To: design team
Subject: kick-off, exhibition humanoid robot

A science museum wants a presenter for its hall on artificial intelligence: a life-size exhibition humanoid robot on a turntable. It plays recorded gestures with speech, eight hours a day, indoors. We expect to build ten a year for museums like this one. Each has a technician with hand tools, a bench and a drill press.

**What it does**
- The gesture library is fixed. It assumes legs that stand still, three axes each in waist and neck, six in each arm, and five-fingered hands.
- It turns 80° to either side, each within 4 s of facing front.
- Each hand may hold a 0.3 kg prop in any pose.
- It looks silver and human, 1.6 to 2.0 m tall. Visitors should be able to see how the arms work. Eyes and a light on the chest glow.

**What it fits**
- The stage frame takes six M10 bolts from below, on a 780 mm circle. The stage is open underneath for service.
- One plug comes up in the middle, with a 40 mm coupling nut. It brings 48 V DC, 1 kW in all, the control bus and the sound.
- The base is at most 1.2 m across, and the stage bears 200 kg.
- Nothing may reach further than 1.2 m from the turntable's axis, where the visitors' barrier stands.

**Safety and upkeep**
- The stage cabinet brings the drives to rest on a stop command and then cuts the supply. Nothing that is raised may drop when the power goes.
- It starts each morning from whatever pose it stopped in, with nobody setting it up.
- The drives that lift the arms will run the most. Their motors must be changeable on the stage, with arms and head in place.

**Cost**
Aim for 60,000 euros a figure in parts and labour, with any tooling spread over the first year's ten.

Materials, processes and suppliers are open.

## Design

**What the gestures ask of the joints**

1. **Continuous ratings carry the static loads.** The figure may hold a pose all day, so peak torque doesn't count for weight. I allow 1.7 kg for a forearm, 0.4 kg for a hand and about 4 kg for the moving upper arm; these are estimates. With the arm level and the prop in the hand:
   - Elbow: (1.7 × 0.12 + 0.4 × 0.35 + 0.3 × 0.39) × 9.81 = 4.5 N·m.
   - Shoulder: (4 × 0.18 + 1.7 × 0.40 + 0.4 × 0.63 + 0.3 × 0.67) × 9.81 = about 18 N·m.
   - Waist, bowed 20° with both arms level: 36 N·m from the arms' reach and about 25 N·m from the leaning trunk, so about 60 N·m.

2. **Human proportions fit inside the barrier.** The figure is 1,800 mm from sole to crown. Upper arm 280, forearm 262 and hand 233 give 775 mm of reach. A full bow and lean put a shoulder at most 0.30 m from the turntable's axis, so a fingertip stays within 1.08 m.

**Turning a standing figure without winding up its cables**

3. **A loose cable spiral, not a slip ring.** A slip ring would have to pass three power feeds, the bus and sound, to give endless turning that nobody needs. The cables lie in a spiral under the disc instead. Steel posts stop the disc at 95°, 5° past the controller's limit, before the spiral draws tight.

4. **A 690 mm slewing ring under the feet.** The foot plates' furthest corners lie 324 mm from the axis, inside the ring, so the disc doesn't overhang under load. The ring also shuts fingers away from gear and stops. Its 300 internal teeth and a 20-tooth pinion give 15:1. The actuator hides in the right foot. Disc and figure come to about 10 kg·m² with both arms out, so reaching 30°/s in 0.5 s takes 10 × 1.05 = about 11 N·m, against 85 N·m rated at the disc.

5. **Steel plates of 11.5 and 7.5 mm.** The disc's blind M6 holes go 10.5 mm deep, so a 10 mm plate would show them on top. Making both plates 15 mm would add 63 kg and take the robot to 238 kg, over the stage's limit.

**Legs that only have to stand**

6. **One leaning steel tube a leg, 42 × 3 mm.** It carries the load and hides the cables. At the waist's peak of 176 N·m, plus 26 N·m from some 44 kg that stand 60 mm ahead of the tubes' feet, each tube sees 101 N·m / 3,350 mm³ = 30 MPa. Even three times that at the cable port is well under the yield of S235. Load-bearing shells would tie the styling to the strength.

7. **Weld finished plates, then shim.** Each foot plate has a round dowel hole and a slot, for the pitch that welding shifts. A ground shim under the hip bridge takes up height and tilt. No welded frame has to go on a mill.

**Three axes in a human waist**

8. **Size 25 strain wave units, 160:1, with 200 W motors.** A size 20 unit with a 100 W motor is rated at 36 N·m and would be overloaded by the bow. Size 25 gives 67 N·m. Two 6 mm dowels in each pitch joint bear the peak: 176 N·m / 38 mm / 28.3 mm² = 164 MPa in shear. The ISO 2338 pins now listed are soft; hardened ISO 8734 ones must replace them.

9. **The roll motor goes up into the chest, on a belt.** In line with its reducer it would stand some 70 mm out of the back. The pitch motor lies across the waist, with a floating bearing at its far side.

**Arms that show their works**

10. **Bare aluminium plates around visible drives.** Size 20 units give 36 N·m at each shoulder axis; size 14 units give 10 N·m at arm twist, elbow and forearm twist. The neck's bus servos would be cheaper, but at 3 N·m they can't lift an arm.

11. **Flat shoulder motors, tail to tail.** The chest leaves 196 mm between its side plates. Two ordinary 95 mm motors would stand 6 mm apart, and neither could draw its 28 mm shaft. Two flat 82 mm ones stand 32 mm apart; either draws its 25 mm shaft and leaves forward. The roll motor comes off backward, once its cap is off.

12. **Belts at elbow and wrist.** The elbow motor lies across the upper arm, above the joint. On the joint's own axis it would stand 66 mm out of the side of the arm. An outstretched wrist comes within 1.20 - (0.30 + 0.28 + 0.26) = 0.36 m of the barrier, where a visitor can reach in, so clear guards cover both belts. The wrist's stands 3.5 mm off its plate. The elbow's lets the forearm swing under it and leaves up to 9.5 mm, less than the 12 mm of a test finger but more than the 8.6 mm of a child's, so it still needs a shield there. The arm itself can also strike or pinch a hand reached in: the museum must be asked for a wider barrier, or for a sensor on it that triggers the stop.

13. **Ten finger servos for 28 joints.** A 32 mm servo doesn't fit a 28 mm finger link. Each knuckle has a servo, and wire tendons make the outer joints follow. At stall a tendon pulls 0.5 N·m / 4.4 mm = 114 N; the rope bears 250 N. Whether its clamped end and the nylon around it hold 114 N isn't shown; both must be pull-tested.

14. **Brakes where a fall would hurt.** Every axis of waist and arms has a spring brake. Those of elbow and forearm twist hold 0.16 × 100 = 16 N·m, and the wrist's 0.048 × 100 = 4.8 N·m; without theirs, forearm twist and wrist would sink under up to 0.5 and 0.7 N·m. The twist's brake makes its motor 14 mm longer. With the mount as high as a motor without a brake allows, it would run 11 mm into the elbow, so the mount sits 14 mm lower and leaves 3 mm free. The wrist motor's brake stands in a window of the inner plate. Every servo motor and the turntable have multi-turn absolute encoders, and the small servos sense their outputs, so nothing needs homing.

**Shells for ten figures a year**

15. **Sintered PA12, filled and painted.** There are 47 different nylon forms. At 5,000 euros for a simple mould, tooling would add 23,500 euros to each of the first ten figures, against an aim of 60,000. Sintering needs none, and prints ribs and screw bosses with the shell. Walls are 3.5 mm on trunk, legs and feet, and 3 mm on the head.

**Making**
- Floor ring and disc: S235, laser-cut, ground where the slewing ring seats, drilled, powder coated.
- Leg frames: S235 plates and tube, welded in a jig.
- Frame plates: 6061-T6, laser-cut blanks, machined; those of hips and trunk are black anodised, those of neck and arms stay bare. Most arm plates serve both sides.
- Pivot pins, trunnions, stop posts and pinion: C45, turned; the pinion is also hobbed.
- Shells, palms, finger links, clamps and guard: sintered PA12.
- Chest lens and the arms' belt guards: printed resin, clear for the guards. Eye lenses: turned acrylic.
- Bought: slewing ring, reducers, motors, servos, drives, bearings, belts, converters and connectors.

**Cables**
- Trunk and table cables rise in the right leg, signal and pelvis feed in the left.
- Seven two-axis drives sit inside the chest, on its back plate, and one in the pelvis. A board in the chest fuses each branch.
- Each arm's cables leave through a clamp in the back and hang in loose loops.

**Assembly**
1. Join disc, slewing ring, posts and floor ring.
2. Dowel and bolt on the legs; fit the turntable drive, then the foot and leg shells.
3. Shim the hips and bolt on the bridge with the yaw drive.
4. Build the trunk on the bench, with the drives for waist pitch and roll, shoulder pitch and neck yaw; set it on the yaw fork.
5. Close pelvis and chest, then build the head.
6. Build the arms on the bench, pressing dowels into loose plates so that no press loads a reducer. Guard each belt once it is taut. Bolt on the shoulder housings with their roll drives, and hang the arms on them.
7. Dress the loops through full travel and prove the stop.

**Check against the brief**
- Axes and fingers: met, with three axes each in waist and neck, six an arm, and five fingers a hand.
- Height: met, 1.80 m in a range of 1.6 to 2.0.
- Base: met, 1,060 of 1,200 mm.
- Reach: met, 1.08 m at most with empty hands; a prop may stand 0.12 m past the fingertips.
- Mass: met on estimate, 175 of 200 kg.
- Turning: 90° each way, met; 80° in about 3.2 s, to be tested.
- Prop: met at shoulder (18 of 36 N·m), elbow (4.5 of 10) and wrist (0.7 of 2.4). The fingers' grip on it is to be tested. The waist uses about 60 of 67 N·m in the deepest bow, so a long hold there is to be tested for heat.
- Eight hours a day: to be tested, for heat and for wear of tendons and cable loops.
- Supply of 1 kW: to be tested. All axes at rated torque and speed together give 560 W at the joints, which leaves little after losses, so gestures must be staggered.
- Nothing drops: met for trunk and arms, down to the wrists, if the ordered brakes hold 60 / 160 = 0.38 N·m at the waist's motors and 18 / 160 = 0.11 N·m at the shoulders'. Missed for neck and fingers, which have no brakes and may sink. I left brakes out to keep them light, but the brief allows no drop, so these joints need brakes or self-locking gears before release. Drives that hold without power have yet to be found for both, and room for them in neck and palm worked out; the model doesn't have them. The turntable coasts as far as its posts.
- Start from any pose: met, as every axis senses its angle at power-on.
- Shoulder motors changed in place: met, with 7 mm to spare. Check the ordered motor's length. A motor takes its brake with it, so lower or prop the arm first.
- Stage bolts and plug: met; six M10 threads lie on a 780 mm circle, and the 40 mm nut turns in a 50 mm well.
- Look: silver shells, open arms and lit eyes and chest, met. The elbow and wrist belts show through their guards.
- Speech: a 10 W loudspeaker sits in the chest; how well it carries in the hall is to be tested.
- Cost: not costed; parts and labour must be priced against the 60,000 euros before the first is built. Sintered shells, the cable spiral, laser-cut frames and small servos in neck and fingers serve it.

design.py (build123d, millimetres) builds the pieces and their assembly, and ends with product, the parts list, where each made piece names the folder of its shop programs. Part 1 of 5:

FILE: design.py
"""Life-size exhibition humanoid on a turntable: fixed legs, three-axis waist and neck, two six-axis arms with five-fingered hands."""
import functools
import math
from bisect import bisect
from collections import defaultdict, namedtuple
from itertools import accumulate

from build123d import *


def sin(degrees):
    return math.sin(math.radians(degrees))


def cos(degrees):
    return math.cos(math.radians(degrees))


def between(p, q, t):
    return tuple(a + (b - a) * t for a, b in zip(p, q))


LEFT, RIGHT, BACK, FRONT, UP, DOWN = Vector(1, 0, 0), Vector(-1, 0, 0), Vector(0, 1, 0), Vector(0, -1, 0), Vector(0, 0, 1), Vector(0, 0, -1)  # the robot's own

POSE = {"waist yaw": 12, "waist pitch": -4, "waist roll": 13, "neck yaw": 0, "neck pitch": 0, "neck roll": -12,
        "left shoulder pitch": 6, "left shoulder roll": 18, "left arm twist": -24, "left elbow": 16, "left forearm twist": 0, "left wrist": 10,
        "right shoulder pitch": 0, "right shoulder roll": 19, "right arm twist": 25, "right elbow": 26, "right forearm twist": -35, "right wrist": -24}
CURL = {"left": 6, "right": 16}  # at each finger joint

# ---------------------------------------------------------------- axes
TRUNK_Y, YAW_Z, WAIST_Z = -10, 1100, 1168
WAIST = Vector(0, TRUNK_Y, WAIST_Z)
SHOULDER = Vector(212, 0, 282)  # from the waist
NECK = Vector(0, -18, 457)  # from the waist, where the neck's three axes meet
UPPER_ARM, FOREARM = 280, 262
PROXIMAL, MIDDLE, DISTAL = 42, 28, 24
KNUCKLES = {"thumb": (-44, -90, 40), "index": (-30, -136, 6), "middle": (-10, -139, 2), "ring": (10, -137, -2), "little": (30, -130, -6)}  # y, z from the wrist; spread

# ---------------------------------------------------------------- bought drives
# Motors have the standard flanges, pilots and shafts. Reducers, gearbox, servos and drives have sizes of their class, not of one maker
Motor = namedtuple("Motor", "name flange length ears pilot circle screw shaft reach socket grams rating brake tapped", defaults=[False])
MOTOR_200 = Motor("200 W motor", 60, 104, 8, 50, 70, 5, 14, 30, 92, 1150, "200 W 0.64 N m", True)
MOTOR_100 = Motor("100 W motor", 40, 95, 5, 30, 46, 4, 8, 28, 85, 560, "100 W 0.32 N m", True)
FLAT_MOTOR_100 = Motor("100 W flat motor", 60, 82, 6, 50, 70, 4, 8, 25, 59, 790, "100 W 0.32 N m flat type", True)  # two stand tail to tail, 32 apart: unplugged, either draws its shaft of 25 and leaves forward
MOTOR_50 = Motor("50 W motor", 40, 66, 5, 30, 46, 4, 8, 28, 46, 370, "50 W 0.16 N m", True)  # its flat brake holds 0.16 N m, 16 N m at the forearm twist
MOTOR_15 = Motor("15 W motor", 28, 54, 4, 22, 32, 2.5, 5, 20, 16, 130, "15 W 0.048 N m", True, True)  # its brake holds 0.048 N m, 4.8 N m at the wrist
BELT_MOTOR_200 = MOTOR_200._replace(name="200 W belt motor", tapped=True)  # a belt's motor is screwed from the pulley's side, through slots
BELT_MOTOR_50 = MOTOR_50._replace(name="50 W belt motor", ears=7, socket=32, tapped=True)  # its flat brake holds 0.16 N m, 16 N m at the elbow
ENCODER = "battery-less multi-turn absolute encoder"  # counts on while the power is off, so no axis needs homing
MOTOR_PLUG, SOCKET_HIGH = 14, 3
ShaftKey = namedtuple("ShaftKey", "wide top way long")  # top and keyway from the axis
SHAFT_KEYS = {8: ShaftKey(3, 5.2, 5.4, 14), 12: ShaftKey(4, 7.5, 7.8, 18), 14: ShaftKey(5, 9, 9.3, 20)}  # DIN 6885, by the shaft; thinner shafts have a flat
Reducer = namedtuple("Reducer", "name ratio flange rim nose length spigot circle count screw output out_circle out_count out_screw pilot shaft grams pins pin", defaults=[0, 0])
SIZE_25 = Reducer("Size 25", 160, 104, 22, 84, 44, 50, 94, 8, 5, 64, 48, 8, 6, 24, 14, 1350)
SIZE_20 = Reducer("Size 20", 160, 90, 34, 72, 42, 30, 81, 12, 4, 58, 44, 8, 4, 28, 8, 820, 1, 5)  # as on an ISO 9409 flange, the pilot centres the plate and one dowel clocks it
SIZE_14 = Reducer("Size 14", 100, 70, 14, 54, 34, 30, 62, 6, 3, 42, 34, 6, 3, 16, 8, 400, 2, 3)
SIZE_8 = Reducer("Size 8", 100, 42, 8, 29, 22, 12, 35, 4, 2.5, 22, 16, 4, 2.5, 8, 5, 100)
OUTPUT_PIN = 6  # how far the dowels reach into a pinned output flange; they alone bear the drive's peak, at 150 MPa in size 14 and 213 in size 20
SPIGOT_HIGH, SHAFT_FLAT, SLIP, PRESS, SNUG = 2.5, 0.5, 0.03, 0.02, 0.01  # SLIP comes off a pilot's diameter; PRESS is a pin's interference, SNUG a ball bearing's (k5, N7)
EASY = 0.02  # the play of a dowel in the piece that is put over it, and of a floating bearing's sliding ring
EDGE_GAP = 0.5  # a piece that its dowels or screws place stands so far off the faces that it doesn't seat on
PITCH_PLAY = 1  # either way along a dowel's slot
Belt = namedtuple("Belt", "name pitch teeth width centres take_up bore hub hub_long")
ROLL_BELT, ELBOW_BELT, WRIST_BELT = Belt("Waist", 3, 30, 9, 99, 1.5, 14, 26, 6), Belt("Elbow", 2, 30, 6, 68, 1.5, 8, 18, 5), Belt("Wrist", 2, 20, 6, 66, 1, 5, 13, 5)
BELT_SLACKEN = 2.5  # a motor slides in by so much, and its belt passes the pulleys' flanges
BEARINGS = {"6805": (25, 37, 7, 28.8), "6803": (17, 26, 5, 19.9), "6903": (17, 30, 7, 21.2), "688": (8, 16, 5, 10.6)}  # bore, outside, width, inner ring
SERVO_WIDE, SERVO_DEEP, SERVO_NOSE, SERVO_TAIL, SERVO_PILOT, HORN_D, HORN_HIGH, HORN_CIRCLE = 33.5, 44, 16, 45, 30, 24, 4, 16
HORN_PILOT = 8  # a boss in the middle of the driving horn, and a recess in the idling one
DRIVE_SIZE, DRIVE_HOLES, DRIVE_SOCKETS, PLUG_LONG = (24, 56, 85), 60, (-13, 13), 18
CONVERTER_SIZE, CONVERTER_HOLES = (64, 18, 40), 54
GEARBOX_WIDE, GEARBOX_HIGH, GEARBOX_NECK = 52, 58, 185
FINGER_SERVO = (12, 14, 32)

# ---------------------------------------------------------------- turntable and legs
RING_D, RING_T, DISC_D, DISC_T, DISC_TOP = 1060, 7.5, 850, 11.5, 40
DISC_LOW = DISC_TOP - DISC_T
GROUND_OFF = 0.5  # both plates are bought levelled, and ground flat within 0.15 on the side that seats the slewing ring
SLEW_D, RACE_D, SLEW_GAP, SLEW_CIRCLES, SLEW_COUNT, ANCHOR_CIRCLE = 690, 650, 3, (628, 672), 16, 780
SLEW_HOLES = {"drill": 7.5, "counterbore": 11.5}  # the outer ring is ordered with wide holes, for the screws furthest from its dowel take up the whole error of the pitch
MODULE, GEAR_TEETH, PINION_TEETH, GEAR_T, BACKLASH = 2, 300, 20, 8, 0.15  # the teeth are inside the slewing ring, beyond the cables' reach
PINION_ANGLE = 158 * 360 / GEAR_TEETH  # in a gap of the gear
PINION_AT = Vector(cos(PINION_ANGLE), sin(PINION_ANGLE), 0) * MODULE * (GEAR_TEETH - PINION_TEETH) / 2
PINION_LOW, PINION_HUB, PINION_BORE, PINION_HIGH, ACTUATOR_NOSE = RING_T + 4, 26, 12, 19, 46
PINION_KEY = SHAFT_KEYS[PINION_BORE]
TABLE_TRAVEL, STOP_CIRCLE, STOP_D, STOP_HIGH = 95, 560, 20, 17  # steel posts end the travel, 5 degrees past the controller's limits; the slewing ring shuts them away from fingers
STOP_ANGLE = TABLE_TRAVEL + 2 * math.degrees(math.asin(STOP_D / STOP_CIRCLE))
SOCKET_BARREL, SOCKET_WELL, SOCKET_D, SOCKET_FLANGE = 32, 50, 58, 84  # the plug comes up through the stage, and its 40 coupling nut turns in the well
FOOT_X, STEEL_T, HEEL_Y = 265, 10, 110
BRIDGE_T, BRIDGE_FRONT, BRIDGE_BACK = 10, -70, 74
BRIDGE_TOP = YAW_Z - SIZE_25.length
HIP_TOP, HIP_WIDE = BRIDGE_TOP - BRIDGE_T, 68
HIP_FLANGE_T, HIP_SHIM_T = 8, 2  # the flange is finished before welding; the shim is ground to suit its leg, 1 to 3 thick, and takes up the height and tilt that welding leaves
COLUMN_D, COLUMN_WALL, CABLE_WAY = 42, 3, 30
COLUMN_FOOT, COLUMN_HEAD = Vector(FOOT_X, 50, DISC_TOP + STEEL_T), Vector(90, -22, HIP_TOP - HIP_SHIM_T - HIP_FLANGE_T)
COLUMN = COLUMN_HEAD - COLUMN_FOOT
COLUMN_LEAN = math.degrees(math.acos(COLUMN.Z / COLUMN.length))
CLIP_X, CLIP_OPENING, CLIP_HOLES, CLIP_T = 200, (17, 10), 30, 1.5  # holds the cables to the disc before they turn up into a leg
COLUMN_PORT, PORT_D = 36, 12  # the cable's way out, above the foot plate
HIP_WAY = 26  # a grommet in the hip bridge carries the cables that hang in a leg
LEG_CABLES = {"left": {"lower feed": (-2.8, 9), "signal": (4.8, 5)}, "right": {"trunk": (3.3, 10), "table": (-5.3, 6)}}  # how far behind the column's axis, diameter

# ---------------------------------------------------------------- waist and chest, from the waist
PLATE = 10
YAW_LOW, YAW_T, FORK_HALF, FORK_DEEP = YAW_Z - WAIST_Z, 12, 101, 36
CHEEK_X, IDLER_X = FORK_HALF - SIZE_25.length - PLATE, PLATE + 2 - FORK_HALF  # with room between them to draw the pitch motor
CRADLE_Y, CRADLE_T, CRADLE_HIGH, CRADLE_SUNK = 32, 12, 35, 6.2
SPINE_Y = CRADLE_Y + CRADLE_T + SIZE_25.length
CHEST_HALF, CHEST_FRONT, CHEST_LOW, CHEST_TOP, FRONT_T = 108, -52, 88, 332, 4
DRIVE_Z, DRIVE_PITCH = 230, 26  # high enough for a plug and a bend of three diameters above the arms' cables
IDLER_FLOAT = 1.5  # the idler bearing slides so far either way in its upright, and takes up the tolerances of the stack
LOOM_Z, LOOM_WINDOW = 142, (48, 74, 20)  # an arm's cables leave backward through the spine (the window's x, width and height), 90 inside the arm's sweep
LOOM = {"hand": (15, 4.5), "wrist": (26, 9), "forearm twist": (39, 9), "arm twist": (52, 8), "elbow": (65, 9), "shoulder roll": (78, 8)}  # x, diameter
CLAMP_X, CLAMP_DEEP, CLAMP_T, CLAMP_BITE, CLAMP_FLARE = (1, 94), 30, 10, 0.4, (1.5, 5)  # it reaches through the back shell, and its grooves end in bell mouths
CLAMP_Y = SPINE_Y + PLATE + CLAMP_DEEP / 2
BOARD_SIZE, BOARD_Z, BOARD_T, STANDOFF = (190, 80), 202, 1.6, 5
SPEAKER_Z, CONVERTER_X = 132, 60
TRUNK_PLUG, SIGNAL_PLUG, INLET_WINDOW = (82, -6), (82, -20), (26, 30)  # on the board's back, beside the window of the left chest side
DRIVE_ROW, BRANCH_ROW, BRANCH_PITCH = 12, -27, 20  # all other sockets are on its front, each under or over its fuse
BRANCH_X = {name: BRANCH_PITCH * k for k, name in enumerate(("24 V", "neck", "eye", "right hand", "left hand", "light", "12 V", "speaker"), -3)}
NECK_RISER, NECK_SUNK = 20, 4.5  # the collar lifts the yaw servo clear of the shoulder motors' way out; the base's screws are sunk under the post
NECK_FOOT = CHEST_TOP + 2 * PLATE + NECK_RISER - NECK.Z  # from the neck's axes, as are the next
NECK_JOIN, NECK_TOP, NECK_D, NECK_BLOCK = -73, -33, 68, (64, 58)  # the top lies inside the head, where the roll servo swings over it
NECK_PANEL, NECK_PANEL_DEEP = [(-17, -68), (17, -68), (12, -36), (-12, -36)], 1
COLLAR_PANEL = (36, 1.5)  # width and depth
YOKE_HALF, YOKE_FRONT, YOKE_T, YOKE_R, YOKE_CORNER, HEAD_PLATE_T = SERVO_DEEP / 2 + HORN_HIGH, -24, 5, 14, 4, 4
YOKE_PLAY, YOKE_LEAD, NECK_TRUNNION_D = 1.5, 1, 22  # the yoke passes over the horns and the boss with this play, and then moves sideways onto the boss
YOKE_IDLER = YOKE_HALF + SPIGOT_HIGH + YOKE_PLAY  # its other arm slides on a trunnion, so no screw draws the arms together
HEAD_PLATE_Y = YOKE_FRONT - YOKE_T - HORN_HIGH

# ---------------------------------------------------------------- left arm, from the shoulder; forearm from the elbow; hand from the wrist
ROOT_X, ROOT_T, ROOT_DEEP, ROOT_HIGH = CHEST_HALF + SIZE_20.length - SHOULDER.X, 12, 28, 42
LIP_END = ROOT_X + EDGE_GAP  # the housing seats on its lip alone, clear of the root's face and the reducer's output
SHOULDER_R, CAP_R, CAP_BACK = 53, 49.5, 64
LEVER_Y, LEVER_T, LEVER_R, LEVER_HALF = -SIZE_20.length, 8, 35, 28
GEARBOX_TOP, TWIST_HALF, TWIST_CHEEK_T = -68, 36, 8
TWIST_CHEEK_Y = LEVER_Y + TWIST_CHEEK_T
LAP_Z, LAP_HALF, LAP_HIGH = GEARBOX_TOP + PLATE / 2, 33, 18  # the lever's foot lies flat on the cheek, which reaches down to the twist mount
GEARBOX_LOW = GEARBOX_TOP - GEARBOX_HIGH
ARM_TOP = GEARBOX_LOW - PLATE - SIZE_14.length
ARM_HALF, ARM_T, ARM_DEEP, BARREL_R = 21, 8, 28, 38
FORE_HALF, FORE_T, FORE_DEEP, FORE_LOW = 31, 6, 27, -117  # low enough for the twist motor's brake to clear the elbow
WRIST_TOP = FORE_LOW - SIZE_14.length
WRIST_TOP_T, WRIST_HALF, WRIST_T, WRIST_DEEP = 8, 20, 5, 22
BAR, FORE_BAR_Z, WRIST_BARS_Z = (6, 8), -46, (-170, -224)
BLOCK_X, BLOCK_T, BLOCK_R, TANG_HALF, TANG_LOW = WRIST_HALF - SIZE_8.length, 15, 16, 11, -70
PALM_SPLIT, CONTROLLER_AT, CONTROLLER_SIZE = -FINGER_SERVO[0] / 2, (0, 3, -85), (4, 30, 16)
FINGER_SOCKETS, SUPPLY_SOCKET, SMALL_PLUG = dict(zip(KNUCKLES, range(-12, 13, 6))), 10.5, 3  # along the controller, and how far a plug stands out
PEGS, PEG_D, PEG_PLAY = (-9, 9), 2.5, 0.3  # two pegs of the palm place the controller
FINGER_WIDE, FINGER_THICK, JOINT_R, TONGUE, PIN_D = 17, 15, 7, 7, 2
PULLEY_R, CORD_WAY, BRIDGE_Z, CROSSING, CROSSING_R = 4, 2, -13.5, {PROXIMAL: -21, MIDDLE: -12}, 10  # the tendons' ways, and where they turn to the palm's side
TENDON_D, TENDON_SLIT, FERRULE_D, FERRULE_LONG, FERRULE_PLAY = 0.7, 1.2, 3, 3, 0.2  # 7 x 19 stainless rope in a nylon jacket, 250 N, with a crimped ferrule at its fixed end
PALM_ANCHOR, LINK_ANCHOR = Vector((FINGER_SERVO[0] + FERRULE_D) / 2, 0, 12), Vector(4.2, 0, -30)  # where the ferrules bear, from the knuckle
NIPPLE_FLATS, NIPPLE_LONG, NIPPLE_FLOOR, NIPPLE_Z, TAIL_Z = 4.5, 6, 1.5, -11, -17  # a screw nipple clamps the other end, and the tail lies in a window beyond it

WALL, HEAD_WALL, SEAM, RECESS, BOND = 3.5, 3, 0.6, 1.9, 0.12
SADDLE_Z = {"shin": (290, 440), "thigh": (680, 880)}
SADDLE_HALF, SADDLE_T = 29, 14
HEAD_SPLIT, EYE_ANGLE, EYE_Z, EYE_D, EYE_BOARD_Y, EYE_BOARD_SIZE, EYE_PLUG = -34, 18, 1713, 31, -98, (78, 22), -17
LIGHT = [(0, 1238), (33, 1274), (31, 1287), (19, 1298), (-19, 1298), (-31, 1287), (-33, 1274)]
LIGHT_Y, LIGHT_Z, LIGHT_BOARD_Y, LIGHT_BOARD_SIZE, LIGHT_PLUG = -143, 1276, -122, (56, 24), 10

# ---------------------------------------------------------------- shells: rows of the outer surfaces, standing upright
LEG_ROWS = [  # left leg: z, middle x, half width, front y, back y, fullness in front and behind
    (106, 264, 42, -18, 106, 1.9, 2.2), (140, 260, 42, -17, 106, 1.9, 2.2), (175, 253, 42, -13, 105, 1.9, 2.2), (220, 242, 43, -12, 103, 1.9, 2.2),
    (270, 231, 46, -18, 100, 1.9, 2.2), (320, 218, 53, -26, 96, 1.9, 2.2), (370, 205, 63, -34, 90, 1.9, 2.2), (420, 196, 66, -44, 80, 1.9, 2.2),
    (470, 190, 61, -55, 62, 2, 2.2), (520, 183, 54, -68, 47, 2, 2.3), (560, 174, 54, -76, 43, 2, 2.3), (600, 164, 61, -81, 44, 2, 2.3),
    (660, 150, 70, -90, 54, 2.1, 2.2), (720, 138, 79, -101, 67, 2.1, 2.2), (780, 127, 87, -111, 79, 2.1, 2.2), (840, 117, 92, -116, 89, 2.1, 2.2),
    (900, 111, 93, -113, 95, 2.1, 2.2), (960, 108, 88, -99, 93, 2.1, 2.2), (1000, 107, 81, -84, 86, 2.2, 2.2), (1040, 106, 71, -64, 72, 2.2, 2.2)]
FOOT_ROWS = [  # z, corner blend, front y, corners, back y
    (40, 6, -140, 43, -139, 65, -62, 66, 74, 42, 118, 122), (55, 6, -138, 42, -137, 65, -60, 66, 74, 42, 118, 122),
    (70, 6, -122, 39, -119, 63, -52, 64, 74, 42, 118, 122), (88, 8, -97, 35, -95, 60, -38, 62, 74, 41, 117, 121),
    (116, 9, -69, 31, -66, 56, -14, 58, 74, 39, 114, 118), (140, 10, -50, 26, -46, 53, 4, 56, 74, 37, 113, 117),
    (156, 10, -32, 22, -28, 52, 14, 55, 74, 36, 112, 116)]
PELVIS_ROWS = [
    (910, 30, -96, 100, -98, 182, -64, 192, 54, 124, 100, 100), (975, 30, -104, 104, -103, 182, -64, 194, 54, 124, 104, 108),
    (1030, 30, -100, 102, -97, 177, -56, 187, 52, 120, 102, 108), (1070, 30, -92, 100, -89, 165, -52, 175, 52, 112, 99, 104),
    (1100, 30, -85, 98, -81, 149, -46, 158, 48, 102, 93, 99), (1126, 28, -78, 94, -74, 133, -40, 140, 42, 92, 86, 91)]
TORSO_ROWS = [
    (1160, 20, -114, 72, -99, 131, -54, 135, 30, 72, 111, 118), (1200, 20, -123, 79, -105, 140, -59, 144, 36, 84, 112, 118),
    (1250, 18, -133, 92, -113, 152, -61, 156, 52, 112, 113, 118), (1290, 16, -130, 103, -111, 162, -58, 165, 60, 116, 112, 117),
    (1318, 12, -136, 109, -119, 161, -57, 163, 60, 118, 112, 115), (1343, 9, -146, 114, -131, 154, -56, 156, 60, 120, 112, 115),
    (1400, 9, -140, 112, -121, 141, -60, 143, 62, 120, 111, 114), (1450, 9, -125, 110, -104, 134, -60, 136, 62, 120, 108, 111),
    (1495, 10, -97, 108, -78, 130, -52, 131, 60, 116, 101, 104), (1520, 12, -72, 105, -60, 126, -40, 126, 52, 108, 88, 92),
    (1533, 12, -52, 98, -44, 117, -28, 117, 42, 98, 70, 74)]
HEAD_ROWS = [
    (1589, 0, 24, -116, -72, 2.4, 2), (1597, 0, 39, -124, -36, 2, 2), (1614, 0, 53, -126, 4, 1.9, 2.2), (1640, 0, 63, -128, 32, 1.9, 2.3),
    (1670, 0, 71, -127, 54, 2.1, 2.3), (1705, 0, 76, -126, 70, 2.2, 2.2), (1737, 0, 78, -129, 76, 2.3, 2.2), (1770, 0, 75, -121, 74, 2.3, 2.2),
    (1800, 0, 63, -103, 60, 2.2, 2.2), (1822, 0, 46, -80, 38, 2.1, 2.1), (1834, 0, 29, -57, 15, 2, 2), (1840, 0, 10, -34, -8, 2, 2)]
PALM_ROWS = [(-131, 0, 12, -42, 41, 4, 4), (-110, 0, 14, -43, 42, 4, 4), (-88, -1, 17, -44, 39, 3.5, 3.5), (-66, -1, 18, -38, 33, 3.2, 3.2), (-50, -1, 16, -29, 27, 3, 3)]

# ---------------------------------------------------------------- holes and screws
PITCH = {2.5: 0.45, 3: 0.5, 4: 0.7, 5: 0.8, 6: 1, 8: 1.25, 10: 1.5}
CLEARANCE = {2.5: 2.9, 3: 3.4, 4: 4.5, 5: 5.5, 6: 6.6, 8: 9}
HEAD_D = {2.5: 4.5, 3: 5.5, 4: 7, 5: 8.5, 6: 10, 8: 13}
WASHERS = {2.5: (2.7, 6, 0.5), 4: (4.3, 9, 0.8), 5: (5.3, 10, 1)}  # ISO 7089, under the heads that stand over slots: bore, outside, thickness
KEY = {2.5: 2, 3: 2.5, 4: 3, 5: 4, 6: 5, 8: 6}
LEAD_IN, DRILL_POINT, REAM_STOCK, REAM_SHORT = 0.4, 118, 0.2, 0.5
RIM_BREAK = 0.5  # a chamfer on both rim edges of the floor ring, the disc and the neck post
Drilling = namedtuple("Drilling", "kind at along d depth through run", defaults=[None])  # kind: drill, tap, counterbore, countersink, bore or ream (H7), or slot with its run
made_from = {}  # for each drilled piece, its blank and its holes


def seat(at, along, x=None):
    return Plane(Vector(at), x_dir=x, z_dir=along)


def spun(plane, degrees):
    return seat(plane.origin, plane.z_dir, plane.x_dir * cos(degrees) + plane.y_dir * sin(degrees))


def circle_of(diameter, count, start=None, z=0.0):
    start = 180 / count if start is None else start
    return [Vector(diameter / 2 * cos(start + 360 * k / count), diameter / 2 * sin(start + 360 * k / count), z) for k in range(count)]


def drill(at, along, d, depth):
    return [Drilling("drill", Vector(at), along, d, depth, True)]


def bore(at, along, d, depth, through=True):
    return [Drilling("bore", Vector(at), along, d, depth, through)]


def tap(at, along, size, depth, through=True):
    return [Drilling("tap", Vector(at), along, size, depth, through)]


def tap_drill(hole):
    """Diameter and full depth of the drill under a tap."""
    return {8: 6.8}.get(hole.d, round(hole.d - PITCH[hole.d], 2)), hole.depth + 2 * PITCH[hole.d]


def ream_drill(hole):
    """Diameter and full depth of the drill under a reamer."""
    return round(hole.d - REAM_STOCK, 1), hole.depth + REAM_SHORT


def rod(at, along, d, length):
    return Solid.make_cylinder(d / 2, length, seat(at, along))


def hole_shape(hole):
    r, deep = hole.d / 2, hole.depth
    profile = [(r, 0), (r, deep), (0, deep)]
    if hole.kind == "slot":
        middle = Solid.make_box(hole.run.length, hole.d, deep, seat(hole.at - hole.along.cross(hole.run).normalized() * r, hole.along, hole.run))
        return middle + [rod(end, hole.along, hole.d, deep) for end in (hole.at, hole.at + hole.run)]
    if hole.kind in ("tap", "ream") and not hole.through:
        core, drilled_to = tap_drill(hole) if hole.kind == "tap" else ream_drill(hole)
        profile = [(r, 0), (r, deep), (core / 2, deep), (core / 2, drilled_to), (0, drilled_to + core / 2 / math.tan(math.radians(DRILL_POINT / 2)))]
    elif hole.kind == "countersink":
        profile = [(r, 0), (0, r)]
    elif hole.kind == "bore" and hole.d > 6:
        profile = [(r + LEAD_IN, 0), (r, LEAD_IN), (r, deep), (0, deep)]
    plane = seat(hole.at, hole.along)
    return Solid.revolve(Face(Wire.make_polygon([plane.from_local_coords((x, 0, z)) for x, z in [(0, 0), *profile]])), 360, Axis(hole.at, hole.along))


def drilled(blank, *groups):
    """The blank with its holes."""
    holes = [hole for group in groups for hole in group]
    with BuildPart() as piece:
        add(blank)
        add([hole_shape(hole) for hole in holes], mode=Mode.SUBTRACT)
    made_from[id(piece.part)] = blank, holes
    return piece.part


class Bolts(namedtuple("Bolts", "size length heads along grip style", defaults=["Screw"])):
    """A set of screws: where their heads bear, the way they go in, and how much they clamp before their thread begins."""

    def on(self, plane):
        return self._replace(heads=[plane.from_local_coords(p) for p in self.heads], along=plane.from_local_coords(self.along) - plane.origin)

    def mirrored(self):
        flip = lambda v: Vector(-Vector(v).X, Vector(v).Y, Vector(v).Z)
        return self._replace(heads=[flip(p) for p in self.heads], along=flip(self.along))

    def name(self):
        return f"{self.style} M{self.size:g}x{self.length:g}"

    def at(self, depth):
        return [Vector(p) + self.along * depth for p in self.heads]

    def clear(self, sunk=0):
        """Clearance holes, counterbored so deep."""
        holes = [Drilling("drill", p, self.along, CLEARANCE[self.size], self.grip + sunk, True) for p in self.at(-sunk)]
        if self.style == "Countersunk screw":
            holes += [Drilling("countersink", p, self.along, 2.24 * self.size + 0.1, 0, False) for p in self.at(0)]
        return holes + [Drilling("counterbore", p, self.along, math.ceil(2 * HEAD_D[self.size] + 1) / 2, sunk, False) for p in self.at(-sunk) if sunk]

    def tapped(self, through=0):
        return [Drilling("tap", p, self.along, self.size, through or self.length - self.grip + 2 * PITCH[self.size], bool(through)) for p in self.at(self.grip)]

    def threads(self):
        return [{"male": False, "d": h.d, "pitch": PITCH[h.d], "from": list(h.at), "to": list(h.at + h.along * h.depth)} for h in self.tapped()]

    def bosses(self, length=120):
        """On a shell that the screws pass: from the face that it bears on, out to its wall."""
        return [rod(p, -self.along, HEAD_D[self.size] + 6, length) for p in self.at(self.grip)]

    def wells(self, length=130, wider=0):
        """The holes through such bosses."""
        return [rod(p, -self.along, HEAD_D[self.size] + 1.5, length) for p in self.at(0)] + [rod(p, self.along, CLEARANCE[self.size] + wider, self.grip + 2) for p in self.at(-1)]

    def posts(self, length=120):
        """On a shell that the screws go into."""
        return [rod(p, self.along, 2 * self.size + 3, length) for p in self.at(self.grip)]

    def insert_holes(self):
        return [rod(p, self.along, self.size + 1, max(self.length - self.grip, INSERTS[self.size]) + 2.5) for p in self.at(self.grip - 1)]


class Dowels(Bolts):
    """Pins that locate a joint and carry its torque: they stand grip proud of the piece that they are pressed into."""

    def name(self):
        return f"Dowel {self.size:g}x{self.length:g}"

    def clear(self):
        return [Drilling("ream", p, self.along, self.size + EASY, self.grip, True) for p in self.at(0)]

    def hole_and_slot(self):
        """For a piece that can't hold the pitch of its two pins: the first places it, and the second clocks it in a slot that points at the first."""
        first, second = self.at(0)
        run = (second - first).normalized() * 2 * PITCH_PLAY
        return [self.clear()[0], Drilling("slot", second - run / 2, self.along, self.size + 2 * EASY, self.grip, True, run)]

    def pressed(self, through=0):
        return [Drilling("ream", p, self.along, self.size - PRESS, through or self.length - self.grip + 1, bool(through)) for p in self.at(self.grip)]


INSERTS = {3: 6, 4: 8}  # heat-set, by their lengths
LENGTHS = (5, 6, 8, 10, 12, 14, 16, 20, 25, 30, 35, 40, 45)


def longest(most):
    return max(n for n in LENGTHS if n <= most)


def motor_bolts(motor, plate):
    """From behind through the motor's ears, or through the plate into them if they are tapped; the motor's face is z = 0 and its shaft points to +z."""
    if motor.tapped:
        return Bolts(motor.screw, min(n for n in LENGTHS if n >= plate + motor.ears), circle_of(motor.circle, 4, z=plate), DOWN, plate)
    return Bolts(motor.screw, longest(motor.ears + min(plate, 2.2 * motor.screw)), circle_of(motor.circle, 4, z=-motor.ears), UP, motor.ears)


def flange_bolts(reducer, plate):
    """From the front through the reducer's rim; its back is z = 0 and its output points to +z."""
    return Bolts(reducer.screw, longest(reducer.rim + min(plate, 2.2 * reducer.screw)), circle_of(reducer.circle, reducer.count, z=reducer.rim), DOWN, reducer.rim)


def output_depth(reducer):
    return 2 * reducer.out_screw + 1.5


def output_bolts(reducer, grip):
    heads = circle_of(reducer.out_circle, reducer.out_count, z=reducer.length + grip)
    return Bolts(reducer.out_screw, longest(grip + output_depth(reducer) - 1), heads, DOWN, grip)


def output_dowels(reducer, plate):
    """Between the screws. They are pressed into the loose plate and slide into the output flange, so that no press loads its bearing."""
    return Dowels(reducer.pin, OUTPUT_PIN + min(plate, 8), circle_of(reducer.out_circle, reducer.pins, 0, reducer.length - OUTPUT_PIN), UP, OUTPUT_PIN)


def motor_holes(motor, face, plate):
    return motor_bolts(motor, plate).on(face).tapped(plate)


def belt_motor_slots(motor, face, plate, belt):
    """The motor stands above its reducer: it slides down to take the belt, and up until the belt is taut."""
    bolts = motor_bolts(motor, plate).on(face)
    return [Drilling("slot", p + DOWN * BELT_SLACKEN, bolts.along, CLEARANCE[motor.screw], plate, True, UP * (BELT_SLACKEN + belt.take_up)) for p in bolts.at(0)]


def sliding_window(face, belt, wide, corner):
    """Room for a part of a belt's motor over its whole travel."""
    return 0, face.origin.Z + (belt.take_up - BELT_SLACKEN) / 2, wide, wide + BELT_SLACKEN + belt.take_up, corner


def pilot_window(motor, face, belt):
    return sliding_window(face, belt, motor.pilot + 0.6, motor.pilot / 2 + 0.3)


def reducer_holes(reducer, back, plate):
    return flange_bolts(reducer, plate).on(back).tapped(plate) + bore(back.origin, -back.z_dir, reducer.spigot, plate)


def output_holes(reducer, back, plate, sunk=0):
    return output_bolts(reducer, plate - sunk).on(back).clear(sunk) + bore(back.offset(reducer.length).origin, back.z_dir, reducer.pilot, plate) + output_dowels(reducer, plate).on(back).pressed(plate)


def bearing_seat(number, at, along, plate):
    _, outside, width, _ = BEARINGS[number]
    return bore(at, along, outside - SNUG, width, width == plate) + (drill(at, along, outside - 3, plate) if plate > width else [])


# ---------------------------------------------------------------- where the drives sit: reducers by their backs, motors by their faces
YAW_SEAT = seat((0, TRUNK_Y, BRIDGE_TOP), UP, BACK)
YAW_OUTPUT = seat((0, 0, BRIDGE_TOP - WAIST_Z), UP, BACK)
PITCH_SEAT = seat((CHEEK_X + PLATE, 0, 0), LEFT, UP)
ROLL_SEAT = seat((0, SPINE_Y, 0), FRONT, UP)
ROLL_MOTOR = seat((0, SPINE_Y, ROLL_BELT.centres), BACK, UP)
SHOULDER_PITCH_SEAT = seat((CHEST_HALF, 0, SHOULDER.Z), LEFT, DOWN)
ROOT_TURN = {"left": 0, "right": 180}  # the right shoulder's root is turned over, and the reducer's output with it
PITCH_HOUSING_TURN = 180 / SIZE_20.count  # puts the reducer's screws between the flat motor's
SHOULDER_PITCH_OUTPUT = seat((CHEST_HALF - SHOULDER.X, 0, 0), LEFT, DOWN)
SHOULDER_ROLL_SEAT = seat((0, 0, 0), FRONT, DOWN)
TWIST_SEAT = seat((0, 0, GEARBOX_LOW - PLATE), DOWN, BACK)
TWIST_MOTOR = seat((0, GEARBOX_NECK, GEARBOX_TOP - GEARBOX_HIGH / 2), FRONT, DOWN)
ELBOW_SEAT = seat((ARM_HALF, 0, -UPPER_ARM), RIGHT, UP)
ELBOW_MOTOR = seat((ARM_HALF, 0, ELBOW_BELT.centres - UPPER_ARM), LEFT, BACK)
FORE_SEAT = seat((0, 0, FORE_LOW), DOWN, LEFT)
FORE_MOTOR = seat((0, 0, FORE_LOW + PLATE), DOWN, BACK)
WRIST_SEAT = seat((WRIST_HALF, 0, -FOREARM), RIGHT, UP)
WRIST_OUTPUT = seat((WRIST_HALF, 0, 0), RIGHT, UP)
WRIST_MOTOR = seat((WRIST_HALF, 0, WRIST_BELT.centres - FOREARM), LEFT, BACK)
NECK_YAW_SEAT = seat((0, 0, NECK_FOOT - PLATE), UP, BACK)
NECK_PITCH_SEAT = seat((SERVO_DEEP / 2, 0, 0), LEFT, DOWN)
NECK_ROLL_SEAT = seat((0, HEAD_PLATE_Y, 0), BACK, UP)
ACTUATOR_SEAT = seat(PINION_AT + UP * COLUMN_FOOT.Z, UP, BACK)
COLUMN_SEAT = seat(COLUMN_FOOT, COLUMN, (COLUMN - UP * COLUMN.length ** 2 / COLUMN.Z).normalized())
LEG_SPLIT = seat(COLUMN_FOOT, COLUMN.cross(LEFT), COLUMN)  # x runs up the column, z points back

# ---------------------------------------------------------------- screwed joints
# Every screw into metal is set with medium thread locker, which is not listed among the joins
# Screws into metal are class 8.8 or better, tightened to 0.7 N m (M2.5), 1.3 (M3), 3 (M4), 6 (M5), 10 (M6) and 25 (M8).
# Those whose heads bear on nylon or resin (shells, caps, clamps, guards) are tightened to 0.3 N m (M3) and 0.6 (M4) only.
SLEW_INNER_BOLTS = Bolts(6, 20, circle_of(SLEW_CIRCLES[0], SLEW_COUNT), UP, RING_T, "Countersunk screw")
SLEW_OUTER_BOLTS = Bolts(6, 16, circle_of(SLEW_CIRCLES[1], SLEW_COUNT, z=DISC_LOW - 10.5), UP, 10.5)
SLEW_DOWEL = Dowels(6, 16, [(-SLEW_CIRCLES[1] / 2, 0, DISC_LOW - 10)], UP, 10)  # one, beside the pinion: the ring's swing about it in its screw holes moves the mesh by 0.08
STOP_BOLT = Bolts(6, 16, [(0, 0, 10.5)], DOWN, 10.5)
STOP_SEAT = seat((STOP_CIRCLE / 2, 0, RING_T), UP)  # on the side that the pinion never reaches, outside the cables' track
DOG_SEATS = [seat((STOP_CIRCLE / 2 * cos(STOP_ANGLE), -side * STOP_CIRCLE / 2 * sin(STOP_ANGLE), DISC_LOW), DOWN) for side in (-1, 1)]
SOCKET_BOLTS = Bolts(4, 10, circle_of(SOCKET_FLANGE - 12, 4, z=RING_T + 3), DOWN, 3)
CLIP_BOLTS = Bolts(4, 8, [(0, y, -CLIP_T) for y in (-CLIP_HOLES / 2, CLIP_HOLES / 2)], UP, CLIP_T)
CLIP_SEATS = [Plane((x, COLUMN_FOOT.Y, DISC_LOW)) for x in (CLIP_X, -CLIP_X)]
FOOT_BOLTS = Bolts(8, 20, [(FOOT_X + x, y, COLUMN_FOOT.Z) for x in (-36, 36) for y in (4, 84)], DOWN, STEEL_T)
FOOT_DOWELS = Dowels(6, 20, [(FOOT_X + x, y, COLUMN_FOOT.Z) for x, y in ((-18, -88), (0, 96))], DOWN, STEEL_T)
ACTUATOR_BOLTS = Bolts(4, 12, circle_of(62, 4, z=4), DOWN, 4)
HEEL_BOLTS = Bolts(4, 12, [(x, HEEL_Y + 5, DISC_TOP + STEEL_T / 2) for x in (-20, 20)], FRONT, 5, "Button screw")
HIP_SPOTS = [(x, y) for x in (-25, 25) for y in (-25, 25)]  # from the column's head; the threads are 11 clear of its seam
HIP_BOLTS = Bolts(6, 20, [(COLUMN_HEAD.X + x, COLUMN_HEAD.Y + y, BRIDGE_TOP) for x, y in HIP_SPOTS], DOWN, BRIDGE_T)
PELVIS_SEAM_BOLTS = Bolts(4, 12, [(s * x, TRUNK_Y + 5, z) for x, z in ((150, 1032), (142, 1066)) for s in (-1, 1)], FRONT, 5)
PELVIS_SEAM_PLAY = 0.3  # opens their holes to ISO 273 coarse, for two sintered halves shrink unlike over this width
PELVIS_REAR_BOLTS = Bolts(4, 12, [(x, BRIDGE_BACK + 4, HIP_TOP + BRIDGE_T / 2) for x in (-50, 50)], FRONT, 4)
PELVIS_DRIVE = seat((0, 58, HIP_TOP - DRIVE_SIZE[1] / 2), LEFT, BACK)
PELVIS_DRIVE_BOLTS = Bolts(4, 16, [(x, PELVIS_DRIVE.origin.Y, BRIDGE_TOP) for x in (-DRIVE_HOLES / 2, DRIVE_HOLES / 2)], DOWN, BRIDGE_T)
WAIST_ROW, WAIST_PINS = (-29, -9, 9, 29), (-19, 19)  # the two dowels alone bear the pitch drive's peak, at 165 MPa in shear
FORK_BOLTS = Bolts(6, 16, [(FORK_HALF + 6, y, YAW_LOW + YAW_T / 2) for y in WAIST_ROW], RIGHT, 6)
FORK_DOWELS = Dowels(6, 20, [(FORK_HALF + PLATE, y, YAW_LOW + YAW_T / 2) for y in WAIST_PINS], RIGHT, PLATE)
CHEEK_BOLTS = Bolts(6, 14, [(CHEEK_X + PLATE - CRADLE_SUNK, CRADLE_Y + CRADLE_T / 2, z) for z in WAIST_ROW], RIGHT, PLATE - CRADLE_SUNK)
CHEEK_DOWELS = Dowels(6, 20, [(CHEEK_X + PLATE, CRADLE_Y + CRADLE_T / 2 - 1, z) for z in WAIST_PINS], RIGHT, PLATE)  # clear of the reducer's screws
IDLER_DOWELS = CHEEK_DOWELS._replace(heads=[(IDLER_X - PLATE, *p[1:]) for p in CHEEK_DOWELS.heads], along=LEFT)
IDLER_BOLTS = CHEEK_BOLTS._replace(heads=[(IDLER_X - CHEEK_BOLTS.grip, *p[1:]) for p in CHEEK_BOLTS.heads], along=LEFT)
SPINE_BOLTS = Bolts(5, 20, [(CHEST_HALF - PLATE / 2, SPINE_Y + PLATE, z) for z in (106, 176, 244, 312)], FRONT, PLATE)
SPINE_DOWELS = Dowels(4, 20, [(CHEST_HALF - PLATE / 2, SPINE_Y + PLATE, z) for z in (190, 298)], FRONT, PLATE)
TOP_DOWELS = Dowels(4, 20, [(CHEST_HALF - PLATE / 2, 56, CHEST_TOP + PLATE)], DOWN, PLATE)
TOP_BOLTS = Bolts(4, 20, [(CHEST_HALF - PLATE / 2, y, CHEST_TOP + PLATE) for y in (42, 70)], DOWN, PLATE)
FRONT_BOLTS = Bolts(4, 12, [(CHEST_HALF - PLATE / 2, CHEST_FRONT - FRONT_T, z) for z in (116, 232)], BACK, FRONT_T)
DRIVE_BOLTS = Bolts(4, 16, [(k * DRIVE_PITCH, SPINE_Y + PLATE, DRIVE_Z + z) for k in range(-3, 4) for z in (-DRIVE_HOLES / 2, DRIVE_HOLES / 2)], FRONT, PLATE)
BOARD_SPOTS = [(s * x, y) for x, y in ((90, 35), (13, DRIVE_ROW), (65, DRIVE_ROW), (10, -36), (50, -36), (90, -36)) for s in (-1, 1)]  # a screw beside every socket
BOARD_BOLTS = Bolts(3, 10, [(x, CHEST_FRONT - FRONT_T - STANDOFF - BOARD_T, BOARD_Z + z) for x, z in BOARD_SPOTS], BACK, STANDOFF + BOARD_T)
SPEAKER_BOLTS = Bolts(3, 6, [(p.X, CHEST_FRONT - FRONT_T - 3, SPEAKER_Z + p.Y) for p in circle_of(58, 4)], BACK, 3)
CONVERTER_BOLTS = Bolts(3, 6, [(x + d, CHEST_FRONT - FRONT_T - 3, SPEAKER_Z) for x in (-CONVERTER_X, CONVERTER_X) for d in (-CONVERTER_HOLES / 2, CONVERTER_HOLES / 2)], BACK, 3)
CHEST_SIDE_BOLTS = Bolts(4, 12, [(CHEST_HALF + 4, -36, 196)], RIGHT, 4)
CHEST_TOP_BOLTS = Bolts(4, 12, [(78, -18, CHEST_TOP + PLATE + 4)], DOWN, 4)
RIB_BOLTS = Bolts(4, 12, [(CHEST_HALF + 4, -16, z) for z in (100, 136)], RIGHT, 4)
BACK_BOLTS = Bolts(4, 12, [(84, SPINE_Y + PLATE + 4, z) for z in (112, 290)], FRONT, 4)
CLAMP_FOOT_BOLTS = Bolts(4, 14, [(x, SPINE_Y + PLATE + 6, LOOM_Z - 17) for x in (40, 68)], FRONT, 6)
CLAMP_BOLTS = Bolts(3, 16, [(x, CLAMP_Y, LOOM_Z + CLAMP_T) for x in (CLAMP_X[0] + 5, CLAMP_X[1] - 5)], DOWN, CLAMP_T)
GUARD_BOLTS = Bolts(3, 8, [(x, SPINE_Y + PLATE + 3, 58) for x in (-26, 26)], FRONT, 3)
SERVO_FACE = [(x, y, 0) for x in (25, 37) for y in (-12, 12)]
SERVO_FLANK = [(41, SERVO_WIDE / 2, -SERVO_DEEP / 2 + z) for z in (-12, 12)]
servo_bolts = lambda grip: Bolts(2.5, longest(grip + 4.5), [Vector(p) + UP * grip for p in SERVO_FACE], DOWN, grip)
horn_bolts = lambda grip: Bolts(2.5, longest(grip + HORN_HIGH - 0.5), circle_of(HORN_CIRCLE, 4, z=HORN_HIGH + grip), DOWN, grip)
flank_bolts = lambda grip: Bolts(2.5, longest(grip + 4.5), [Vector(p) + BACK * grip for p in SERVO_FLANK], FRONT, grip)
IDLER_HORN = seat((0, 0, -SERVO_DEEP), DOWN, LEFT)
HORN_DOWEL = Dowels(3, 6, [(HORN_CIRCLE / 2, 0, HORN_HIGH - SPIGOT_HIGH)], UP, SPIGOT_HIGH)
NECK_TRUNNION_BOLTS = horn_bolts(YOKE_IDLER + YOKE_T - YOKE_HALF)
NECK_BASE_BOLTS = Bolts(4, 35, [(x, y, NECK_FOOT - NECK_SUNK) for y in (-12, 38) for x in (-24, 24)], DOWN, PLATE - NECK_SUNK + NECK_RISER)
NECK_POST_BOLTS = horn_bolts(13).on(NECK_YAW_SEAT)
NECK_BLOCK_BOLTS = Bolts(3, 20, [(x, y, NECK_JOIN + 14) for x in (-17, 17) for y in (-11, 11)], DOWN, 14)
NECK_SERVO_BOLTS = flank_bolts(NECK_BLOCK[1] / 2 - SERVO_WIDE / 2).on(NECK_PITCH_SEAT)
HEAD_AT = WAIST + NECK
FACE_BOLTS = Bolts(3, 10, [(x * s, HEAD_PLATE_Y + HEAD_PLATE_T, z) for x, z in ((42, 58), (32, 135)) for s in (-1, 1)], FRONT, HEAD_PLATE_T)
TEMPLE_BOLTS = Bolts(3, 8, [(74, -18, 1748)], RIGHT, 3, "Button screw")
EYE_SPOTS, LIGHT_SPOTS = [(-6, 0), (6, 0)], [(-23, 0), (23, 0)]
EYE_BOLTS = Bolts(3, 6, [(x, EYE_BOARD_Y + BOARD_T, EYE_Z + z) for x, z in EYE_SPOTS], FRONT, BOARD_T)
LIGHT_BOLTS = Bolts(3, 6, [(x, LIGHT_BOARD_Y + BOARD_T, LIGHT_Z + z) for x, z in LIGHT_SPOTS], FRONT, BOARD_T)
LIP_BOLTS = Bolts(4, 14, [(ROOT_X + ROOT_T / 2, -SIZE_20.rim, z) for z in (-36, -26, 26, 36)], BACK, SIZE_20.rim - ROOT_DEEP)
LIP_DOWELS = Dowels(5, 14, [(ROOT_X + ROOT_T / 2, -SIZE_20.rim, z) for z in (-17, 17)], BACK, SIZE_20.rim - ROOT_DEEP)
CAP_BOLTS = Bolts(3, 10, [(x, PLATE + 4, 0) for x in (-31, 31)], FRONT, 4)
LEVER_BOLTS = Bolts(5, 25, [(9.5 * k, LEVER_Y - LEVER_T, LAP_Z) for k in range(-2, 3)], BACK, LEVER_T + TWIST_CHEEK_T)  # the lap stays shut to 96 N m
LEVER_DOWELS = Dowels(5, 24, [(x, LEVER_Y - LEVER_T, LAP_Z) for x in (-27.5, 27.5)], BACK, LEVER_T + TWIST_CHEEK_T)
GEARBOX_TOP_BOLTS = Bolts(4, 12, circle_of(MOTOR_100.circle, 4, z=GEARBOX_TOP + 5.5), DOWN, 5.5)
GEARBOX_LOW_BOLTS = Bolts(4, 12, circle_of(MOTOR_100.circle, 4, z=GEARBOX_LOW - 5.5), UP, 5.5)
TWIST_CHEEK_BOLTS = Bolts(4, 16, [(x, LEVER_Y, GEARBOX_LOW - PLATE / 2) for x in (-22, 0, 22)], BACK, TWIST_CHEEK_T)
ARM_BOLTS = Bolts(3, 14, [(ARM_HALF + ARM_T, y, ARM_TOP - PLATE / 2) for y in (-22, -9, 9, 22)], RIGHT, ARM_T)
ARM_DOWELS = Dowels(3, 14, [(ARM_HALF + ARM_T, y, ARM_TOP - PLATE / 2) for y in (-15.5, 15.5)], RIGHT, ARM_T)
HUB_FLANGE, HUB_SPOTS = 4, [(-FORE_HALF - FORE_T, p.X, p.Y) for p in circle_of(17, 6)]
HUB_DOWELS = Dowels(4, 14, HUB_SPOTS[1::3], LEFT, FORE_T)  # they alone bear the elbow's peak, at 140 MPa in shear; the screws' friction holds twice its rated torque
HUB_BOLTS = Bolts(4, 14, [p for p in HUB_SPOTS if p not in HUB_DOWELS.heads], LEFT, FORE_T)
FORE_BOLTS = Bolts(3, 12, [(FORE_HALF + FORE_T, y, FORE_LOW + PLATE / 2) for y in (-22, 0, 22)], RIGHT, FORE_T)
FORE_DOWELS = Dowels(3, 12, [(FORE_HALF + FORE_T, y, FORE_LOW + PLATE / 2) for y in (-10, 10)], RIGHT, FORE_T)
FORE_BAR_BOLTS = Bolts(3, 12, [(FORE_HALF + FORE_T, BAR[0] / 2 - FORE_DEEP, FORE_BAR_Z)], RIGHT, FORE_T)
WRIST_BOLTS = Bolts(3, 10, [(WRIST_HALF + WRIST_T, y, WRIST_TOP - WRIST_TOP_T / 2) for y in (-16, 16)], RIGHT, WRIST_T)
WRIST_BAR_BOLTS = Bolts(3, 10, [(WRIST_HALF + WRIST_T, BAR[0] / 2 - WRIST_DEEP, z) for z in WRIST_BARS_Z], RIGHT, WRIST_T)
TANG_BOLTS = Bolts(3, 20, [(BLOCK_X - BLOCK_T, y, z) for y in (-5.5, 5.5) for z in (-55, -65)], LEFT, BLOCK_T)
ELBOW_GUARD_BOLTS = Bolts(3, 8, [(ARM_HALF + ARM_T + 3, y, ELBOW_BELT.centres + 28 - UPPER_ARM) for y in (-19, 19)], RIGHT, 3)  # above the motor's screws, as are the next
WRIST_GUARD_BOLTS = Bolts(3, 8, [(WRIST_HALF + WRIST_T + 3, y, WRIST_BELT.centres + 21 - FOREARM) for y in (-11, 11)], RIGHT, 3)

PALM_BOLTS = Bolts(3, 8, [(PALM_SPLIT - 3, y, z) for y, z in ((-23, -94), (28, -86))], LEFT, 3)


def saddle_spots(part):
    """How far up the column a shin or a thigh sits on it."""
    return [(z - COLUMN_FOOT.Z) / COLUMN.Z * COLUMN.length for z in SADDLE_Z[part]]


def seam_bolts(part):
    return Bolts(4, 20, [(s, y, 13) for s in saddle_spots(part) for y in (-SADDLE_HALF, SADDLE_HALF)], DOWN, 13).on(LEG_SPLIT)


def column_bolts(part):
    return Bolts(3, 8, [(s, 0, COLUMN_D / 2 + 5) for s in saddle_spots(part)], DOWN, 5).on(LEG_SPLIT)


# ---------------------------------------------------------------- sculpted surfaces
def blend(rows, t):
    """The row at t, on curves that pass through the rows (sorted by their first size) and never overshoot them."""
    k = min(max(bisect([r[0] for r in rows], t) - 1, 0), len(rows) - 2)

    def slope(j, i):
        p, q = ((rows[m + 1][i] - rows[m][i]) / (rows[m + 1][0] - rows[m][0]) for m in (max(j - 1, 0), min(j, len(rows) - 2)))
        return 2 * p * q / (p + q) if p * q > 0 else 0

    a, b = rows[k], rows[k + 1]
    h = b[0] - a[0]
    s = min(max((t - a[0]) / h, 0), 1)
    return [t, *((1 + 2 * s) * (1 - s) ** 2 * a[i] + s * (1 - s) ** 2 * h * slope(k, i) + s * s * (3 - 2 * s) * b[i] + s * s * (s - 1) * h * slope(k + 1, i) for i in range(1, len(a)))]


def oval(row):
    """Control points of a row (z, middle x, half width, front y, back y, fullness in front, fullness behind); fullness 2 is an ellipse."""
    _, x, half, front, back, full_front, full_back = row
    points = []
    for angle in range(0, 360, 15):
        s, c = sin(angle), cos(angle)
        n = full_front if c > 0 else full_back
        r = (abs(s) ** n + abs(c) ** n) ** (-1 / n) * 3 / (2 + cos(15))
        points.append((x + half * r * s, (front + back) / 2 - (back - front) / 2 * r * c))
    return points


def faceted(row):
    """Control points of a row (z, corner blend, front y, the x and y of each corner on the +x side, back y)."""
    half = list(zip(row[3:-1:2], row[4:-1:2]))
    corners = [(0, row[2]), *half, (0, row[-1]), *((-x, y) for x, y in half[::-1])]
    points = []
    for here, after in zip(corners, corners[1:] + corners[:1]):
        share = 1 / (3 + math.dist(here, after) / row[1] / 1.5)
        points += [between(here, after, t) for t in (0, share, 0.5, 1 - share)]
    return points


class Skin:
    """The outer surface of a shell, through level rows. A place on it is a height and an angle round it: 0 in front, 90 at +x."""

    def __init__(self, outline, rows, levels):
        self.outline, self.rows, self.levels = outline, rows, levels

    @functools.cache
    def ring(self, z, halvings=0):
        """The control points at that height; each halving draws them closer to the curve."""
        if not halvings:
            return self.outline(blend(self.rows, z))
        old = self.ring(z, halvings - 1)
        return [p for a, b, c in zip(old[-1:] + old, old, old[1:] + old[:1]) for p in (between(b, between(a, c, 0.5), 0.25), between(b, c, 0.5))]

    def middle(self, z):
        xs, ys = zip(*self.ring(z))
        return (min(xs) + max(xs)) / 2, (min(ys) + max(ys)) / 2

    def reach(self, angle, z, middle):
        """How far the surface lies from the middle at that angle."""
        ring = [((x - middle[0]) * cos(angle) + (y - middle[1]) * sin(angle), (x - middle[0]) * sin(angle) - (y - middle[1]) * cos(angle)) for x, y in self.ring(z, 3)]
        return max(p[1] + (q[1] - p[1]) * p[0] / (p[0] - q[0]) for p, q in zip(ring, ring[1:] + ring[:1]) if (p[0] > 0) != (q[0] > 0))

    def at(self, angle, z, lift=0.0, middle=None):
        """The point that stands lift above the surface."""
        middle = middle or self.middle(z)
        r = self.reach(angle, z, middle)
        across = (self.reach(angle + 2, z, middle) - self.reach(angle - 2, z, middle)) / (r * math.radians(4))
        along = (self.reach(angle, z + 2, middle) - self.reach(angle, z - 2, middle)) / 4
        r += lift * math.sqrt(1 + across ** 2 + along ** 2)
        return Vector(middle[0] + r * sin(angle), middle[1] - r * cos(angle), z)

    def facing(self, angle, z):
        """The plane that touches the surface there, with x level and z pointing out."""
        across, along = self.at(angle + 3, z) - self.at(angle - 3, z), self.at(angle, z + 4) - self.at(angle, z - 4)
        return Plane(self.at(angle, z), x_dir=across, z_dir=across.cross(along))

    @functools.cache
    def body(self, wall=0.0, lid=False):
        """The solid inside the surface, or the room that a wall leaves: open below, and above unless there is a lid."""
        low, high = self.rows[0][0], self.rows[-1][0]
        top = high - wall * lid
        fine = [low + (top - low) * k / 100 for k in range(101)]
        run = [0, *accumulate(math.hypot(b - a, sum(map(math.dist, self.ring(a), self.ring(b))) / len(self.ring(a))) for a, b in zip(fine, fine[1:]))]
        rings = []
        for k in range(self.levels):
            z = blend(list(zip(run, fine)), run[-1] * k / (self.levels - 1))[1]
            ring, below, above = self.ring(z), self.ring(max(z - 1, low)), self.ring(min(z + 1, high))
            rise = min(z + 1, high) - max(z - 1, low)
            points = []
            for j, p in enumerate(ring):
                along = Vector(ring[(j + 1) % len(ring)]) - Vector(ring[j - 1])
                out = Vector(along.Y, -along.X).normalized()
                lean = (Vector(above[j]) - Vector(below[j])).dot(out) / rise
                points.append(Vector(*p, z) - out * wall * min(math.hypot(1, lean), 2))
            rings.append(points)
        rings[0] = [p + DOWN * (wall > 0) / 2 for p in rings[0]]
        rings[-1] = [p + UP * (wall > 0 and not lid) / 2 for p in rings[-1]]
        seam = len(rings[0]) // 2 + 1
        return Solid.make_loft([Wire([Edge.make_bspline(r[seam:] + r[:seam], list(range(len(r) + 1)), 3, periodic=True)]) for r in rings])

    def panel(self, rungs, low, high, bevel=0.0, upright=False, margin=0.0, land=0.0):
        """A patch that follows the surface from low to high above it. Rungs: (z, from angle, to angle), or if upright (angle, from z, to z);
        a fourth size is the rung's own high. The top is narrower by bevel a side, the whole patch by margin; land cuts the bevel's foot off at that height."""
        rungs = [(*r, high)[:4] for r in rungs]
        span = rungs[-1][0] - rungs[0][0]
        mean = (rungs[0][1] + rungs[0][2]) / 2, (rungs[0][0] + rungs[-1][0]) / 2
        per_degree = math.radians(self.reach(*(mean[::-1] if upright else mean), self.middle(mean[0 if upright else 1])))
        end, edge = (margin / per_degree, 1) if upright else (margin, 1 / per_degree)
        count, sections = min(3 * len(rungs) - 1, 15), []
        for k in range(count):
            t, a, b, top = blend(rungs, rungs[0][0] + end + (span - 2 * end) * (k / (count - 1) * 0.6 + 0.2 - 0.2 * cos(180 * k / (count - 1))))
            spot = (lambda u, lift: self.at(t, u, lift, self.middle((a + b) / 2))) if upright else (lambda u, lift: self.at(u, t, lift))
            a, b = a + margin * edge, b - margin * edge
            inset = min(bevel * edge, 0.4 * (b - a))
            foot = inset * (land - low) / (top - low) if land else 0
            under = [spot(a + foot + (b - a - 2 * foot) * j / 6, low) for j in range(7)]
            over = [spot(a + inset + (b - a - 2 * inset) * j / 6, top) for j in range(7)]
            curve = lambda points: Edge.make_spline(points, parameters=list(range(7)))
            flank = lambda p, u, q: [Edge.make_line(p, spot(u, land)), Edge.make_line(spot(u, land), q)] if land else [Edge.make_line(p, q)]
            sections.append(Wire([curve(under), *flank(under[-1], b - foot, over[-1]), curve(over[::-1]), *flank(over[0], a + foot, under[0])]))
        return Solid.make_loft(sections)
